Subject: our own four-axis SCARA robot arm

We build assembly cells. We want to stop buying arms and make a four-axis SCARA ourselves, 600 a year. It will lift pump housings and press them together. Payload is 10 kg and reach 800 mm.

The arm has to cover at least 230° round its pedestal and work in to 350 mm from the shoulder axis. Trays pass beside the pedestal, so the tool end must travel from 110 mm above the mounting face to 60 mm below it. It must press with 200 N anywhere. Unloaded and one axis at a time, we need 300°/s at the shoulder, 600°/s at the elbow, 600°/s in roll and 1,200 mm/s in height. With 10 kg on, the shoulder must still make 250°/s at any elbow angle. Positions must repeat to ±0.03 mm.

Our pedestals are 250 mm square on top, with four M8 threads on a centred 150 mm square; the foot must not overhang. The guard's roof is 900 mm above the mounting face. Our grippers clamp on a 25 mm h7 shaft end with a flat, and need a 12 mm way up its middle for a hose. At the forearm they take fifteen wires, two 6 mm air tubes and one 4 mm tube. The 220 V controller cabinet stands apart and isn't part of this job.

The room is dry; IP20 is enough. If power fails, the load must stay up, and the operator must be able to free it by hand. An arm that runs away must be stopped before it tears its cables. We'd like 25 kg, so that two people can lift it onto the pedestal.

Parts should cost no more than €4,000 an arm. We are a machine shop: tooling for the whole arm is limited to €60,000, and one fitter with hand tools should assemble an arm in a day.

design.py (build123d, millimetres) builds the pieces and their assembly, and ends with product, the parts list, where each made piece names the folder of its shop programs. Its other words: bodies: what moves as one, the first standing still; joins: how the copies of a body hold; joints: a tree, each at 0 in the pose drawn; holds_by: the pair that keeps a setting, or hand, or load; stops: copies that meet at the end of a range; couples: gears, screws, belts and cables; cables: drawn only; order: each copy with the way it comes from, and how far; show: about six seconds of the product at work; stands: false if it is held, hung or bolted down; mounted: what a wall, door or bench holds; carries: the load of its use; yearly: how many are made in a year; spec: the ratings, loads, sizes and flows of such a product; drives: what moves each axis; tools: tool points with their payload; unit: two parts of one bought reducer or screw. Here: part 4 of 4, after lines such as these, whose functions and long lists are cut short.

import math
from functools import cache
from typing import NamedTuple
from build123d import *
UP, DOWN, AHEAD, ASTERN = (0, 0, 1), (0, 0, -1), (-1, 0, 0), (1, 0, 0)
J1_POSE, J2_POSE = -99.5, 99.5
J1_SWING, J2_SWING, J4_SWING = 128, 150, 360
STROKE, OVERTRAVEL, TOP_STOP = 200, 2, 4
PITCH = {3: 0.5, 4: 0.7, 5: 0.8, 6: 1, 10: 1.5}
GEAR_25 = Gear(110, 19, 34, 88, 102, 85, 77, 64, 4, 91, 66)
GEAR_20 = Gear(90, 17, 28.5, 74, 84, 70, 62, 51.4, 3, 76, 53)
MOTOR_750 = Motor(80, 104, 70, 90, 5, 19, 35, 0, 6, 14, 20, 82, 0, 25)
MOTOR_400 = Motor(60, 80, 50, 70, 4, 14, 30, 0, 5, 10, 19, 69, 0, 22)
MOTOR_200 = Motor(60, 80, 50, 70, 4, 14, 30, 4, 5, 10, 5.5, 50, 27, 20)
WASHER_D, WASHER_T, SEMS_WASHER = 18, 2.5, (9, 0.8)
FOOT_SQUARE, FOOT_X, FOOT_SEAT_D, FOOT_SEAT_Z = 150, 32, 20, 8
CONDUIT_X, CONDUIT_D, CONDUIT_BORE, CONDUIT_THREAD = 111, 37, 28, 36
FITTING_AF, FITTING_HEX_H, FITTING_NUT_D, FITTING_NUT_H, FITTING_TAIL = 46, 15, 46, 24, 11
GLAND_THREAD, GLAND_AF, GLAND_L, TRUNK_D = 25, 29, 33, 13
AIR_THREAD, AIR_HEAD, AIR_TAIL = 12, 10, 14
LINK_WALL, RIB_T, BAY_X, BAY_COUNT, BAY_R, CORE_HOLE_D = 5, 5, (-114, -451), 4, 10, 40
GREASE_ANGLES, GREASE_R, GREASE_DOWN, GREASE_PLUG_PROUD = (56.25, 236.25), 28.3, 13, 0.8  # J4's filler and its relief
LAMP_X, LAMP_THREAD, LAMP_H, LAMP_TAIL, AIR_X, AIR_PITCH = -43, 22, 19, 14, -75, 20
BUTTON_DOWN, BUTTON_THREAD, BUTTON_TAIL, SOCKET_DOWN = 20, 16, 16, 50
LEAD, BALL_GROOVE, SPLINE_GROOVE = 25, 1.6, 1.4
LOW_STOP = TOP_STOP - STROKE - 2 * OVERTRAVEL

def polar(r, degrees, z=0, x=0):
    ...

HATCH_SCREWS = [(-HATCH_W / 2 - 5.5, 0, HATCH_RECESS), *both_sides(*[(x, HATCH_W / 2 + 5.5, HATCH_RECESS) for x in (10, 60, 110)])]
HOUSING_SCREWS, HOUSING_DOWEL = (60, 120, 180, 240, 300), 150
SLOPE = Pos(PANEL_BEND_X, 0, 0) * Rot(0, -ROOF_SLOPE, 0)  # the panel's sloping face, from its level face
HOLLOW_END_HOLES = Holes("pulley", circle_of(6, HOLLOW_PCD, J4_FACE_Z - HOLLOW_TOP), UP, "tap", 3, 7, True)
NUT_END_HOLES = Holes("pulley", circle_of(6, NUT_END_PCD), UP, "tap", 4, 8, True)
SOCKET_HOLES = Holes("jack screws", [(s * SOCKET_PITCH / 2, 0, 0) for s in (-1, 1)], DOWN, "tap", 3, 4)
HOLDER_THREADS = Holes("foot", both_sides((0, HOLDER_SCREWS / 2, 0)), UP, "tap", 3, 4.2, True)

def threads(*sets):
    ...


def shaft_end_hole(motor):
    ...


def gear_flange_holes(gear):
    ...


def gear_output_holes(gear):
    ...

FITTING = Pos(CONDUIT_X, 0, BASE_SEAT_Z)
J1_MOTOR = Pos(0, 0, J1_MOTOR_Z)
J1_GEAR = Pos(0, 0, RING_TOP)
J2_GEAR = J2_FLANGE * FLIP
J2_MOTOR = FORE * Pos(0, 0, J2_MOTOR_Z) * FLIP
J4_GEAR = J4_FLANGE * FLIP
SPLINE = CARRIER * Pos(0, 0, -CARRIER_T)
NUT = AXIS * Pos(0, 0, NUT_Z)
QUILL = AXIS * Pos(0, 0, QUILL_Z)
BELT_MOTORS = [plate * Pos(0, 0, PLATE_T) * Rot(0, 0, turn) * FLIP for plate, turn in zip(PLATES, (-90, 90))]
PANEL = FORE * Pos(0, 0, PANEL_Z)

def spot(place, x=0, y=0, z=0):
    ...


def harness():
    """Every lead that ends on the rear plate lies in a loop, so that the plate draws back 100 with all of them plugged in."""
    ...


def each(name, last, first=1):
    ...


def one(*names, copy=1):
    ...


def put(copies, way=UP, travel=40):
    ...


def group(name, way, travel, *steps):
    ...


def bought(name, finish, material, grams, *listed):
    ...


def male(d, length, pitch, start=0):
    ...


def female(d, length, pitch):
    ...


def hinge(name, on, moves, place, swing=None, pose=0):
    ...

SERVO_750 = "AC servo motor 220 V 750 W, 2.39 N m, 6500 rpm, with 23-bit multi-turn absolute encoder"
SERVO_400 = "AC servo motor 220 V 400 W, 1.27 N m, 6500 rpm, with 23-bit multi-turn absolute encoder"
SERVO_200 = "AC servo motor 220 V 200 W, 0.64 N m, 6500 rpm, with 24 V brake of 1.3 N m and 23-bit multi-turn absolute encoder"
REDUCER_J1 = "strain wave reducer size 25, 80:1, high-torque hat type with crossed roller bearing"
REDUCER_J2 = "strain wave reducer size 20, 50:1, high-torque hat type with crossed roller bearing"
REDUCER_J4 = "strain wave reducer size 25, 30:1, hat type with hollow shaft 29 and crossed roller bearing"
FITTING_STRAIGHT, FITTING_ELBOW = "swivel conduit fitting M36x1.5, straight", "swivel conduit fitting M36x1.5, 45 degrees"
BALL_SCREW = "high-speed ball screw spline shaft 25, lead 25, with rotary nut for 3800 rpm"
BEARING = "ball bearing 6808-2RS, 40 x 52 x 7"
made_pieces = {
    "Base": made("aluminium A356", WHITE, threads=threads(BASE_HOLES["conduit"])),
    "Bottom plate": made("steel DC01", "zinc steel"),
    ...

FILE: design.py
# The screws of reducers, motors, cams, pulleys, nuts, collars, clamps and J2's stop go in with medium thread locker, the grease plugs with thread sealant.
standard_parts = {
    "ISO4762 M3x8": ["Lid screw", "Teal housing screw"], "ISO4762 M3x10": ["Gear pulley screw"], "ISO4762 M3x16": ["J2 reducer screw"],
    "ISO4762 M3x20": ["J2 output screw"], "ISO4762 M4x6": ["Frame earth screw"], "ISO4762 M4x8": ["Rear plate screw"],
    "ISO4762 M4x10": ["Leg screw", "Cover screw", "Carrier screw"], "ISO4762 M4x12": ["Collar screw", "Belt motor screw", "Nut pulley screw", "Plug block screw"],
    "ISO4762 M4x14": ["Housing screw"], "ISO4762 M4x16": ["J2 flange screw", "J2 motor screw", "Nut bearing screw"], "ISO4762 M4x20": ["Tension screw"],
    "ISO4762 M4x25": ["J1 reducer screw", "J1 output screw"], "ISO4762 M4x30": ["J4 reducer screw"], "ISO4762 M5x10": ["Spline nut screw"],
    "ISO4762 M5x12": ["Cam screw", "Pulley cap screw"], "ISO4762 M5x16": ["J1 flange screw", "J1 motor screw"],
    "ISO4762 M10x16": ["Forearm stop screw"], "ISO4762 M4x35": ["Clamp screw"], "ISO4026 M4x4": ["Grease plug"], "STUD M4x10": ["Bracket stud"], "ISO7380 M3x5": ["Cell holder screw"],
    "ISO7380 M3x6": ["Board screw"], "ISO7380 M4x8": ["Battery lid screw", "Roof screw", "Panel screw"], "ISO7380 M4x10": ["Bottom plate screw", "Earth screw"],
    "ISO10642 M3x8": ["Cap screw", "Link cover screw"], "ISO10511 M4": ["Earth nut", "Bracket nut"], "ISO2338 3x10": ["Dowel 3"], "ISO2338 4x10": ["Dowel 4"],
    "STANDOFF M3x10": ["Standoff"], "STANDOFF M4x16": ["Block standoff"], "CLINCH M4": ["Clinch nut"], "ORING 28.5x2": ["Lid O ring"],
    "ORING 90.5x1.5": ["J1 brim O ring", "J4 brim O ring"], "ORING 65.5x1.5": ["J1 output O ring", "J4 output O ring"],
    "ORING 75.5x1.5": ["Brim O ring"], "ORING 52.5x1.5": ["Output O ring"],
}
plated = ("Cover screw", "Rear plate screw", "Frame earth screw", "Roof screw")
units = {
    "J1 motor stator": bought(SERVO_750, "black paint", "aluminium", 1600),
    "J1 motor rotor": bought(SERVO_750, "steel", "steel", 560, *threads(shaft_end_hole(MOTOR_750))),
    "J1 encoder": bought(SERVO_750, "dark grey plastic", "PA6-GF30", 140),
    "J2 motor stator": bought(SERVO_400, "black paint", "aluminium", 780),
    "J2 motor rotor": bought(SERVO_400, "steel", "steel", 270, *threads(shaft_end_hole(MOTOR_400))),
    "J2 encoder": bought(SERVO_400, "dark grey plastic", "PA6-GF30", 90),
    "Belt motor stator": bought(SERVO_200, "black paint", "aluminium", 520),
    "Belt motor rotor": bought(SERVO_200, "steel", "steel", 210, *threads(shaft_end_hole(MOTOR_200))),
    "Belt motor brake": bought(SERVO_200, "blackened steel", "steel", 330),
    "Belt motor encoder": bought(SERVO_200, "dark grey plastic", "PA6-GF30", 90),
    "J1 flexspline": bought(REDUCER_J1, "blackened steel", "steel", 460),
    "J1 crossed rollers": bought(REDUCER_J1, "steel", "steel", 45),
    "J1 circular spline": bought(REDUCER_J1, "steel", "steel", 490, *threads(gear_output_holes(GEAR_25))),
    "J1 wave generator": bought(REDUCER_J1, "steel", "steel", 210),
    "J2 flexspline": bought(REDUCER_J2, "blackened steel", "steel", 270, *threads(gear_flange_holes(GEAR_20))),
    "J2 crossed rollers": bought(REDUCER_J2, "steel", "steel", 25),
    "J2 circular spline": bought(REDUCER_J2, "steel", "steel", 290, *threads(gear_output_holes(GEAR_20))),
    "J2 wave generator": bought(REDUCER_J2, "steel", "steel", 130),
    "J4 flexspline": bought(REDUCER_J4, "steel", "steel", 460),
    "J4 crossed rollers": bought(REDUCER_J4, "steel", "steel", 45),
    "J4 circular spline": bought(REDUCER_J4, "steel", "steel", 490, *threads(gear_output_holes(GEAR_25))),
    "J4 wave generator": bought(REDUCER_J4, "steel", "steel", 345, *threads(HOLLOW_END_HOLES)),
    "Bearing inner ring": bought(BEARING, "steel", "steel", 16),
    "Bearing outer ring": bought(BEARING, "steel", "steel", 17),
    "Wave washer": bought("bearing preload wave washer 46x51.5, 2.5 high free, 50 N at 1 high", "blackened steel", "spring steel", 2),
    "Quill": bought(BALL_SCREW, "steel", "steel", 1120),
    "Screw nut": bought(BALL_SCREW, "steel", "steel", 480, *threads(NUT_END_HOLES)),
    "Screw nut bearing": bought(BALL_SCREW, "steel", "steel", 270),
    "Spline nut": bought("flanged ball spline nut 25", "steel", "steel", 500),
    "J3 belt": bought("timing belt HTD 375-5M-9", "black rubber", "rubber CR", 13),
    "J4 belt": bought("timing belt HTD 520-5M-9", "black rubber", "rubber CR", 18),
    "Plate screw": bought("socket head screw M4x12 with captive washer", "blackened steel", "steel", 2, male(4, 12, PITCH[4], SEMS_WASHER[1])),
    "Key 6": bought("parallel key DIN 6885 B 6x6x14", "steel", "steel", 4),
    "Key 5": bought("parallel key DIN 6885 B 5x5x10", "steel", "steel", 2),
    "J1 shaft seal": bought("radial shaft seal 19x30x7", "black rubber", "rubber NBR", 5),
    "J2 shaft seal": bought("radial shaft seal 14x24x7", "black rubber", "rubber NBR", 4),
    "J4 lower seal": bought("radial shaft seal 35x45x5", "black rubber", "rubber NBR", 6),
    "J4 upper seal": bought("radial shaft seal 38x47x5", "black rubber", "rubber NBR", 6),
    "J1 buffer": bought("polyurethane buffer ring 17.6x21x12, 95 Shore A", "black rubber", "TPU", 2),
    "J2 buffer": bought("polyurethane buffer ring 15.4x20x10, 95 Shore A", "black rubber", "TPU", 2),
    "Quill buffer": bought("polyurethane buffer ring 28x48x8, 95 Shore A", "black rubber", "TPU", 11),
    "Quill circlip": {**bought("retaining ring DIN 471 25x1.2", "blackened steel", "spring steel", 2), "flexible": True},
    "Collar pad": bought("polyurethane buffer washer 25x35x2", "black rubber", "TPU", 1),
    "Conduit fitting": bought(FITTING_STRAIGHT, "black plastic", "PA6", 30, male(CONDUIT_THREAD, FITTING_TAIL, 1.5)),
    "Conduit swivel": bought(FITTING_STRAIGHT, "black plastic", "PA6", 18),
    "Elbow stem": bought(FITTING_ELBOW, "black plastic", "PA6", 13, male(CONDUIT_THREAD, FITTING_TAIL, 1.5)),
    "Conduit elbow": bought(FITTING_ELBOW, "black plastic", "PA6", 52),
    "Cable insert": bought("slit multi-hole cable clamp insert 34 with rims, 12 holes, 60 Shore A", "black rubber", "rubber NBR", 15),
    "Cable clip": bought("push-mount twin cable clip, 6 and 5 mm, for a 4.8 hole", "black plastic", "PA6", 2),
    "Core plug": bought("snap-in finishing plug for a 40 hole, with stepped catches for walls of 4 to 6", "#eeeeee plastic", "PP", 3),
    "Elbow nut": bought("lock nut M36x1.5, 41 across flats", "nickel", "brass", 22, female(CONDUIT_THREAD, 6, 1.5)),
    "Cable gland": bought("cable gland M25x1.5", "#e4e4e6 plastic", "PA6", 22, male(GLAND_THREAD, 9, 1.5)),
    "Gland nut": bought("lock nut M25x1.5", "#e4e4e6 plastic", "PA6", 3, female(GLAND_THREAD, 5, 1.5)),
    "Air fitting 6": bought("push-in bulkhead union 6 mm, M12x1", "nickel", "brass", 14, male(AIR_THREAD, AIR_TAIL, 1)),
    "Air fitting 4": bought("push-in bulkhead union 4 mm, M12x1", "nickel", "brass", 15, male(AIR_THREAD, AIR_TAIL, 1)),
    "Air fitting nut": bought("lock nut M12x1", "nickel", "brass", 2, female(AIR_THREAD, 4, 1)),
    "User socket": bought("D-sub 15 socket connector with threaded flange", "nickel", "steel", 12, *threads(SOCKET_HOLES)),
    "Jack post": bought("D-sub jack post M3x5", "nickel", "brass", 1, male(3, 5, PITCH[3])),
    "Plug block": bought("24-pole power connector block with six differently keyed square four-pole plugs, 250 V 16 A", "orange plastic", "PBT-GF30 V0", 60),
    "Signal block": bought("screened signal distribution block, 30 V 1 A, with four round 8-pole plugs with screen contact and a 2-pole battery plug bridged to all four", "nickel", "zinc", 70),
    "Earth lug": bought("ring terminal M4", "tin", "copper", 1),
    "Cell holder": bought("AA cell holder with lead and M3 brass inserts", "black plastic", "PP", 7, *threads(HOLDER_THREADS)),
    "Encoder cell": bought("lithium cell ER14505 3.6 V, primary", "purple plastic", "steel", 18),
    "Power lamp": bought("LED panel lamp 22 mm, 24 V 0.3 W", "#f4f4f4 plastic", "PC", 14, male(LAMP_THREAD, LAMP_TAIL, 1.5)),
    "Lamp nut": bought("lock nut M22x1.5", "black plastic", "PA6", 2, female(LAMP_THREAD, 5, 1.5)),
    "Brake button": bought("momentary push button 16 mm, 24 V 2 A", "stainless steel", "steel", 14, male(BUTTON_THREAD, BUTTON_TAIL, 1)),
    "Button nut": bought("lock nut M16x1", "nickel", "brass", 3, female(BUTTON_THREAD, 3, 1)),
}


def belt_motor(k, pulley):
    """J3's motor (k = 1) or J4's (k = 2) on its plate. It comes down with its pulley's open rim into the belt's loop; the cams then draw the belt tight."""
    key_way = Plane(BELT_MOTORS[k - 1]).x_dir
    return group(
        f"belt motor {k}", UP, 170, put(f"Motor plate-{k}"), put(one("Belt motor stator", "Belt motor rotor", "Belt motor brake", "Belt motor encoder", copy=k)),
        put(each("Belt motor screw", 4 * k, 4 * k - 3), UP, 110), put(f"Key 5-{k + 1}", key_way), put(pulley, DOWN), put(f"Pulley cap-{k}", DOWN), put(f"Pulley cap screw-{k}", DOWN),
    ) + [put(each(name, 2 * k, 2 * k - 1), UP, 60) for name in ("Plate screw", "Tension cam", "Tension screw")]


def access_lid(k, way):
    return [*group(f"lid {k}", way, 60, put(f"Access lid-{k}"), put(f"Lid O ring-{k}", -Vector(way), 15)), put(each("Lid screw", 4 * k, 4 * k - 3), way, 60)]


def harness_clamp(k, way):
    """The slit insert goes round the cables once they lie in the conduit."""
    return [*[put(f"{name}-{k}", way, 60) for name in ("Clamp saddle", "Cable insert", "Clamp strap")], put(each("Clamp screw", 2 * k, 2 * k - 1), way, 60)]


def reducer(joint, brim_ring, output_ring, way):
    """A reducer with both O-rings in their grooves; its output faces way. The nest clamps its output ring, so that pressing the dowel doesn't load the rollers."""
    parts = one(*[f"{joint} {part}" for part in ("circular spline", "crossed rollers", "flexspline", "wave generator")])
    return [put(parts), put(brim_ring, -Vector(way), 30), put(output_ring, way, 30)]


SQUARE_TO_ROOF = Plane(PANEL * SLOPE).z_dir
order = [
    put("Base-1"), put("Dowel 4-1"),
    *group("J1 drive", UP, 140, put("J1 flange-1"), put("J1 shaft seal-1", DOWN), put(one("J1 motor stator", "J1 motor rotor", "J1 encoder"), DOWN),
           put(each("J1 motor screw", 4), DOWN, 120), put("Key 6-1", ASTERN, 70), *group("J1 reducer", UP, 40, *reducer("J1", "J1 brim O ring-1", "J1 output O ring-1", UP), put("Dowel 4-2")),
           put(each("J1 reducer screw", 12)), put("Cam washer-1"), put("Cam screw-1")),
    put(each("J1 flange screw", 8), UP, 60), put(each("Stop post", 2)), put(one("Conduit fitting", "Conduit swivel")),
    *harness_clamp(1, ASTERN),
    *group("inner link", UP, 60, put("Inner link-1"), put("Stop post-3", DOWN), put("J1 buffer-1", DOWN), put(each("J2 stop post", 2)),
           put(each("Core plug", BAY_COUNT), DOWN, 15)),
    put("J1 pressure ring-1"), put(each("J1 output screw", 16), UP, 50), *access_lid(1, UP), put("Shoulder cap-1"), put(each("Cap screw", 4)),
    *group("forearm", UP, 140, put("Forearm chassis-1"), put("Dowel 4-3", UP, 80), put("Forearm stop screw-1", DOWN), put("J2 buffer-1", DOWN),
           *group("J2 drive", UP, 110, put("J2 flange-1"), put("J2 shaft seal-1"), put(one("J2 motor stator", "J2 motor rotor", "J2 encoder")),
                  put(each("J2 motor screw", 4), UP, 100), put("Key 5-1", ASTERN, 60), *group("J2 reducer", DOWN, 40, *reducer("J2", "Brim O ring-1", "Output O ring-1", DOWN), put("Dowel 3-1", DOWN)),
                  put(each("J2 reducer screw", 12), UP, 30), put("Cam washer-2", DOWN), put("Cam screw-2", DOWN)),
           put(each("J2 flange screw", 8), UP, 80),
           *group("J4 gear", UP, 170, *reducer("J4", "J4 brim O ring-1", "J4 output O ring-1", DOWN), put(one("Bearing inner ring", "Bearing outer ring"), DOWN),
                  put(one("Bearing inner ring", "Bearing outer ring", copy=2)), put("Dowel 4-4", DOWN),
                  *group("carrier", DOWN, 40, put("Spline carrier-1"), put("J4 lower seal-1")), put(each("Carrier screw", 16), DOWN),
                  *[put(f"Grease plug-{k}", polar(1, a + J1_POSE + J2_POSE), 10) for k, a in enumerate(GREASE_ANGLES, 1)],
                  put("Spline nut-1", DOWN), put(each("Spline nut screw", 4), DOWN, 80), put("Wave washer-1")),
           *group("J4 flange", UP, 60, put("J4 flange-1"), put("J4 upper seal-1", DOWN), put("Dowel 4-5")), put(each("J4 reducer screw", 12), UP, 80),
           put("J4 gear pulley-1"), put(each("Gear pulley screw", 6))),
    put("J2 pressure ring-1", DOWN, 50), put(each("J2 output screw", 16), DOWN, 70), *access_lid(2, DOWN), put("Link cover-1", DOWN),
    put(each("Link cover screw", 4), DOWN),
    put("J4 belt-1"), *belt_motor(2, "J4 motor pulley-1"),
    *group("quill", UP, 260, put(one("Quill", "Screw nut", "Screw nut bearing")), put("Nut housing-1", DOWN, 240), put("Stop cap-1", UP, 260), put(each("Nut bearing screw", 6)), put("Quill buffer-1", UP, 260),
           *group("nut pulley", DOWN, 210, put("J3 nut pulley-1"), put("J3 belt-1")), put(each("Nut pulley screw", 6), DOWN, 50)),
    put(each("Housing screw", len(HOUSING_SCREWS)), UP, 100), *belt_motor(1, "J3 motor pulley-1"),
    *group("earth leg", UP, 60, put("Panel leg-1"), put(["Clinch nut-3", "Clinch nut-5"], DOWN, 10), put("Earth screw-2", (0, 1, 0)), put("Earth lug-2", (0, -1, 0)), put("Earth nut-2", (0, -1, 0)),
           put("Cable clip-1", (0, 1, 0), 10)),
    *group("board leg", UP, 60, put("Panel leg-2"), put(["Clinch nut-4", "Clinch nut-6"], DOWN, 10), put(each("Standoff", 4, 3), (0, -1, 0)), put("Brake board-1", (0, 1, 0)),
           put(each("Board screw", 4, 3), (0, 1, 0)), put("Cable clip-2", (0, -1, 0), 10)),
    put(each("Leg screw", 4)),
    *group("panel", UP, 60, put("Panel-1"), put(each("Clinch nut", 10, 7), -SQUARE_TO_ROOF, 10), put(each("Bracket stud", 2), UP, 15),
           put(one("Elbow stem", "Conduit elbow")), put("Elbow nut-1", DOWN), put("Power lamp-1"), put("Lamp nut-1", DOWN),
           put(["Air fitting 6-3", "Air fitting 6-4", "Air fitting 4-2"]), put(each("Air fitting nut", 6, 4), DOWN), put("Brake button-1", SQUARE_TO_ROOF),
           put("Button nut-1", -SQUARE_TO_ROOF), put("User socket-2", -SQUARE_TO_ROOF), put(each("Jack post", 4, 3), SQUARE_TO_ROOF),
           *group("bracket", DOWN, 20, put("Clamp bracket-1"), put(each("Clinch nut", 12, 11), ASTERN, 10)), put(each("Bracket nut", 2), DOWN), *harness_clamp(2, AHEAD)),

    # The cover's window is closed all round: the cover is threaded onto the conduit before that is locked in the elbow, and in service it is lifted along it.
    put(each("Panel screw", 4)), put("Forearm cover-1", UP, 300), put(each("Cover screw", 4), UP, 140), put(each("Roof screw", 4), SQUARE_TO_ROOF),
    put("Teal housing-1", DOWN, 150), put(each("Teal housing screw", 3), DOWN),
    put("Top collar-1"), put("Quill circlip-1", UP, 10), put("Collar pad-1", DOWN, 50), put("Low collar-1", DOWN, 50), put(each("Collar screw", 2), (0, -1, 0)),
    put("Bottom plate-1", DOWN), put(each("Bottom plate screw", len(HATCH_SCREWS)), DOWN),
    *group("rear plate", ASTERN, 60, put("Rear plate-1"), put(each("Clinch nut", 2), AHEAD, 10), put(each("Block standoff", 4), ASTERN),
           put(each("Cable gland", 2), ASTERN), put(each("Gland nut", 2), AHEAD),
           put(["Air fitting 6-1", "Air fitting 6-2", "Air fitting 4-1"], ASTERN), put(each("Air fitting nut", 3), AHEAD), put("User socket-1", AHEAD),
           put(each("Jack post", 2), ASTERN), put("Earth screw-1", ASTERN), put("Earth lug-1", AHEAD), put("Earth nut-1", AHEAD),
           put(one("Plug block", "Signal block"), AHEAD), put(each("Plug block screw", 4), AHEAD)),
    put(each("Rear plate screw", 4), ASTERN), put("Frame earth screw-1", ASTERN),
    *group("battery", ASTERN, 40, put("Battery lid-1"), put(each("Standoff", 2), ASTERN), put("Battery board-1", AHEAD), put(each("Board screw", 2), AHEAD),
           put("Cell holder-1", AHEAD), put(each("Cell holder screw", 2), ASTERN), put("Encoder cell-1", AHEAD)),
    put(each("Battery lid screw", 2), ASTERN),
]

product = {
    "name": "Four-axis SCARA robot arm, 10 kg, 800 mm",
    "yearly": 600,
    "pieces": {
        **{name: {"folder": name.lower().replace(" ", "_"), **piece} for name, piece in made_pieces.items()},
        **{name: {"bought": size, **({"finish": "zinc steel"} if name in plated else {})} for size, names in standard_parts.items() for name in names},
        **units,
    },
    "bodies": {
        "base": ["Base-1"],
        "J1 rotor": one("J1 motor rotor", "Key 6", "J1 wave generator", "Cam washer", "Cam screw"),
        "link": [
            *one("Inner link", "J1 circular spline", "J1 output O ring", "J2 circular spline", "Output O ring", "Dowel 3", "Shoulder cap", "Link cover", "J1 buffer",
                 "J1 pressure ring", "J2 pressure ring"),
            "Dowel 4-2", *each("J1 output screw", 16), *each("J2 output screw", 16), *each("Access lid", 2), *each("Lid O ring", 2), *each("Lid screw", 8),
            *each("Cap screw", 4), "Stop post-3", *each("J2 stop post", 2), *each("Link cover screw", 4), *each("Core plug", BAY_COUNT)],
        "forearm": [
            *one("Forearm chassis", "J2 flange", "J2 shaft seal", "J2 motor stator", "J2 encoder", "J2 flexspline", "J2 crossed rollers", "J4 flange", "J4 flexspline",
                 "J4 crossed rollers", "Nut housing", "Screw nut bearing", "J3 belt", "J4 belt", "Brake board", "Panel", "Elbow stem", "Elbow nut", "Power lamp", "Lamp nut",
                 "Brake button", "Button nut", "Forearm cover", "Teal housing", "Forearm stop screw", "J2 buffer", "Wave washer", "Brim O ring", "J4 brim O ring", "Stop cap",
                 "Quill buffer", "J4 upper seal", "Clamp bracket"),
            *one("Cable insert", "Clamp saddle", "Clamp strap", "Bearing outer ring", "User socket", "Air fitting 4", "Earth lug", "Earth screw", "Earth nut", copy=2),
            *[c for name in ("Motor plate", "Belt motor stator", "Belt motor brake", "Belt motor encoder", "Panel leg", "Bracket stud", "Bracket nut", "Cable clip") for c in each(name, 2)],
            *[c for name in ("J2 motor screw", "Plate screw", "Tension cam", "Tension screw", "Leg screw", "Panel screw", "Cover screw", "Roof screw") for c in each(name, 4)],
            *each("J2 flange screw", 8), *each("Belt motor screw", 8), *each("J2 reducer screw", 12), *each("J4 reducer screw", 12), *each("Nut bearing screw", 6),
            *each("Housing screw", len(HOUSING_SCREWS)), "Dowel 4-3", "Dowel 4-5", *each("Standoff", 4, 3), *each("Board screw", 4, 3), *each("Air fitting 6", 4, 3),
            *each("Air fitting nut", 6, 4), *each("Jack post", 4, 3), *each("Clinch nut", 12, 3), *each("Clamp screw", 4, 3), *each("Teal housing screw", 3)],
        "J2 rotor": [*one("J2 motor rotor", "Key 5", "J2 wave generator"), "Cam washer-2", "Cam screw-2"],
        "roll": [*one("J4 circular spline", "J4 output O ring", "Spline carrier", "Spline nut", "Bearing outer ring", "J4 lower seal"), "Dowel 4-4",
                 *each("Grease plug", 2), *each("Carrier screw", 16), *each("Spline nut screw", 4)],
        "J4 input": [*one("J4 wave generator", "J4 gear pulley"), *each("Bearing inner ring", 2), *each("Gear pulley screw", 6)],
        "J4 rotor": [*one("Belt motor rotor", "Pulley cap", "Pulley cap screw", copy=2), "Key 5-3", "J4 motor pulley-1"],
        "quill": [*one("Quill", "Top collar", "Low collar", "Quill circlip", "Collar pad"), *each("Collar screw", 2)],
        "screw nut": [*one("Screw nut", "J3 nut pulley"), *each("Nut pulley screw", 6)],
        "J3 rotor": [*one("Belt motor rotor", "Pulley cap", "Pulley cap screw"), "Key 5-2", "J3 motor pulley-1"],
        "swivel": ["Conduit swivel-1"],
        "elbow": ["Conduit elbow-1"],
    },
    "joins": [
        *[[a, b, "press"] for a, b in (
            ("Dowel 4-1", "Base-1"), ("Dowel 4-2", "J1 circular spline-1"), ("Dowel 4-3", "Forearm chassis-1"), ("Dowel 4-4", "J4 circular spline-1"), ("Dowel 4-5", "J4 flange-1"),
            ("Dowel 3-1", "J2 circular spline-1"), ("J1 shaft seal-1", "J1 flange-1"), ("J2 shaft seal-1", "J2 flange-1"), ("J1 buffer-1", "Stop post-3"), ("J2 buffer-1", "Forearm stop screw-1"),
            ("Bearing inner ring-1", "J4 wave generator-1"), ("Bearing inner ring-2", "J4 wave generator-1"), ("J4 lower seal-1", "Spline carrier-1"), ("J4 upper seal-1", "J4 flange-1"))],
        *[[c, "Base-1", "press"] for c in each("Stop post", 2)],
        *[[c, "Inner link-1", "press"] for c in ["Stop post-3", *each("J2 stop post", 2)]],
        *[[c, "Battery lid-1", "press"] for c in each("Standoff", 2)],
        *[[c, "Panel leg-2", "press"] for c in each("Standoff", 4, 3)],
        *[[c, "Rear plate-1", "press"] for c in each("Clinch nut", 2) + each("Block standoff", 4)],
        *[[c, f"Panel leg-{k % 2 + 1}", "press"] for k, c in enumerate(each("Clinch nut", 6, 3))],
        *[[c, "Panel-1", "press"] for c in each("Clinch nut", 10, 7) + each("Bracket stud", 2)],
        *[[c, "Clamp bracket-1", "press"] for c in each("Clinch nut", 12, 11)],
        *[[f"Cable insert-{k}", f"Clamp strap-{k}", "clamp"] for k in (1, 2)],
        *[[c, "Inner link-1", "snap"] for c in each("Core plug", BAY_COUNT)],
        *[[f"Cable clip-{k}", f"Panel leg-{k}", "snap"] for k in (1, 2)],
        ["Bearing outer ring-1", "Spline carrier-1", "glue"],  # with retaining compound; the upper bearing floats under its wave washer
        ["Top collar-1", "Quill-1", "clamp"], ["Low collar-1", "Quill-1", "clamp"], ["Collar pad-1", "Low collar-1", "glue"], ["Quill buffer-1", "Stop cap-1", "glue"],
        ["Quill circlip-1", "Quill-1", "snap"], ["Encoder cell-1", "Cell holder-1", "snap"],
    ],
    # The ranges of J1, J2 and J4 are the controller's; J4 has no stop, and J3's range is from stop to stop.
    # J1's buffer meets a post at 128.3 degrees and is solid at 129.4. The posts then yield at about 45 kN, and take 130 J before the link
    # reaches the conduit's swivel at 131.4; with 10 kg at the planned speeds the arm brings them up to 115 J, since the elbow gives way.
    # J2's buffer meets at 150.3 and is solid at 152.2; its stop takes the forearm's 110 J in 3 degrees more. A stop that has yielded is replaced.
    "joints": [
        hinge("J1", "base", "link", J1_GEAR, J1_SWING, J1_POSE),
        hinge("J2", "link", "forearm", J2_GEAR, J2_SWING, J2_POSE),
        hinge("J4", "forearm", "roll", J4_GEAR, J4_SWING),
        {"name": "J3", "type": "slide", "on": "roll", "moves": "quill", "at": spot(SPLINE), "axis": UP, "range": [LOW_STOP, TOP_STOP]},
        hinge("J1 rotor", "base", "J1 rotor", J1_MOTOR),
        hinge("J2 rotor", "forearm", "J2 rotor", J2_MOTOR),
        hinge("screw nut", "forearm", "screw nut", NUT),
        hinge("J3 rotor", "forearm", "J3 rotor", BELT_MOTORS[0]),
        hinge("J4 input", "forearm", "J4 input", J4_GEAR),
        hinge("J4 rotor", "forearm", "J4 rotor", BELT_MOTORS[1]),
        # The conduit's pull turns these two as J1 and J2 move, and no further; it is not twisted itself.
        {**hinge("base swivel", "base", "swivel", FITTING, J1_SWING, J1_POSE), "holds_by": "load"},
        {**hinge("elbow swivel", "forearm", "elbow", PANEL, J2_SWING, -J2_POSE), "holds_by": "load"},
    ],
    "stops": [{"joint": "J3", "at": TOP_STOP, "between": ["Collar pad-1", "Spline nut-1"]}, {"joint": "J3", "at": LOW_STOP, "between": ["Top collar-1", "Quill buffer-1"]}],
    # With the flexspline held and the circular spline as output, a reducer of n:1 gives n + 1.
    "couples": [
        {"follows": "J1 rotor", "drive": "J1", "ratio": 81, "between": ["J1 wave generator-1", "J1 circular spline-1"], "unit": True},
        {"follows": "J2 rotor", "drive": "J2", "ratio": -51, "between": ["J2 wave generator-1", "J2 circular spline-1"], "unit": True},
        {"follows": "J4 input", "drive": "J4", "ratio": 31, "between": ["J4 wave generator-1", "J4 circular spline-1"], "unit": True},
        {"follows": "J4 rotor", "drive": "J4 input", "between": ["J4 motor pulley-1", "J4 gear pulley-1"], "belt": "J4 belt-1"},
        {"follows": "screw nut", "drive": "J3", "ratio": -360 / LEAD, "between": ["Screw nut-1", "Quill-1"], "unit": True},
        {"follows": "J3 rotor", "drive": "screw nut", "between": ["J3 motor pulley-1", "J3 nut pulley-1"], "belt": "J3 belt-1"},
    ],
    # J1 and J2 are rated at their reducers' limits; J3 and J4 at 0.64 N m through 87% and 70% of their gearing.
    # J3's peak is three times its motor's rating. J4's drive holds its peak under a third of what the spline nut's screws carry.
    # Each speed is that of one axis alone: 4860 rpm into J1's reducer, 6120 into J2's, 3640 into J4's. The controller plans by the payload:
    # with 10 kg and the elbow square it holds J1 to 280 degrees a second (63 N m on J2), and at full reach J3 to 7 m/s2 and 280 N of push,
    # which keeps J1's bearing under its 258 N m. It brakes by the motors before the end of a range. On a fault or a loss of power each drive
    # shorts its motor's windings, which brakes it too; an axis that has lost its zero runs only at jog speed.
    # Should the quill fall its whole stroke with 10 kg, its buffer takes the 20 J in 3.5 mm at 14 kN, and the circlip behind the top collar bears 16 kN.
    "drives": [
        {"joint": "J1", "by": ["J1 motor stator-1", "J1 motor rotor-1"], "rated": 82, "peak": 178, "speed": 360},
        {"joint": "J2", "by": ["J2 motor stator-1", "J2 motor rotor-1"], "rated": 33, "peak": 73, "speed": 720},
        {"joint": "J3", "by": ["Belt motor stator-1", "Belt motor rotor-1"], "rated": 250, "peak": 740, "speed": 1350, "brake": True, "with": "J4"},
        {"joint": "J4", "by": ["Belt motor stator-2", "Belt motor rotor-2"], "rated": 22, "peak": 34, "speed": 705, "brake": True},
    ],
    "tools": [{"on": "Quill-1", "at": spot(QUILL), "payload_kg": 10}],
    # Supply, all from the controller's cabinet, whose two-channel stop circuit brakes the motors, then cuts the four drives and drops both brakes:
    #   220 V three-phase from one drive a motor, by the power trunk, the power block's square plugs and an orange 4 x 0.75 mm2 cable each:
    #     J1 4.8 A (14 A peak), J2 2.8 A (8.5 A), J3 and J4 1.5 A (4.5 A).
    #   24 V 2.5 A and the two brake relays' contacts, 0.3 A each, by the power trunk and the thin grey cable to the brake board; from there
    #     four leads, each with its own colour and a plug that fits no other socket, go to the J3 brake, the J4 brake, the release button and the lamp.
    #   5 V 0.2 A and the serial line for each encoder, by the signal trunk, the signal block's round 8-pole plugs and a green cable each, of three
    #     screened pairs: 5 V and 0 V, the serial pair, and the backup pair. The screen has its own contact, and two poles are spare.
    #   3.6 V 0.2 mA from the cell, through the battery board to the signal block's flat plug, which is bridged to the backup pair of all four
    #     encoders, so that they count turns with the power off. No plug of one block enters a socket of the other.
    #   The cabinet's breaker and the drives' overload trips protect the motor cables; the brake board fuses the 24 V at 1 A, the battery board limits the cell.
    #   Earth: each motor by the fourth core of its cable; from the power block to the lug on the rear plate, and on to the lug on the panel's leg.
    #   For the user: 15 wires from socket to socket, whose crimp contacts go through the conduit first, and three blue air tubes at 0.6 MPa.
    #   The cables in the conduit are rated for 360 degrees of twist a metre; at the ranges' worst corner they see 260. A screwed clamp holds them
    #     at each end, set back from the swivel, so that no pull or twist reaches a plug. Between the clamps they lie slack and untied in a bore
    #     that they fill to 42%, and shift across it as the elbow swivels. Clips keep J3's and J4's cables clear of the legs and the brake board.
    "cables": [{"d": d, "finish": finish, "through": through} for d, finish, through in harness()],
    "order": order,
    "show": [
        {"move": {"J1": 60, "J2": -35, "base swivel": 60, "elbow swivel": 35}, "seconds": 1},
        {"move": {"J3": -115}, "seconds": 0.6},
        {"move": {"J3": 0}, "seconds": 0.6},
        {"move": {"J1": 135, "J2": -135, "J4": 180, "base swivel": 135, "elbow swivel": 135}, "seconds": 1.4},
        {"move": {"J3": -115}, "seconds": 0.6},
        {"move": {"J3": 0}, "seconds": 0.6},
        {"move": {"J1": 0, "J2": 0, "J4": 0, "base swivel": 0, "elbow swivel": 0}, "seconds": 1.6},
    ],
    "stands": False,
    "mounted": ["Base-1"],
    "carries": [{"on": ["Quill-1"], "newtons": 100}],
    "spec": {"grams": 25000, "ip": 20, "mates": [["Base-1", f"holes {FOOT_SQUARE}"]], "loads": [{"on": "Quill-1", "newtons": 200, "way": UP, "at": spot(QUILL)}]},
}
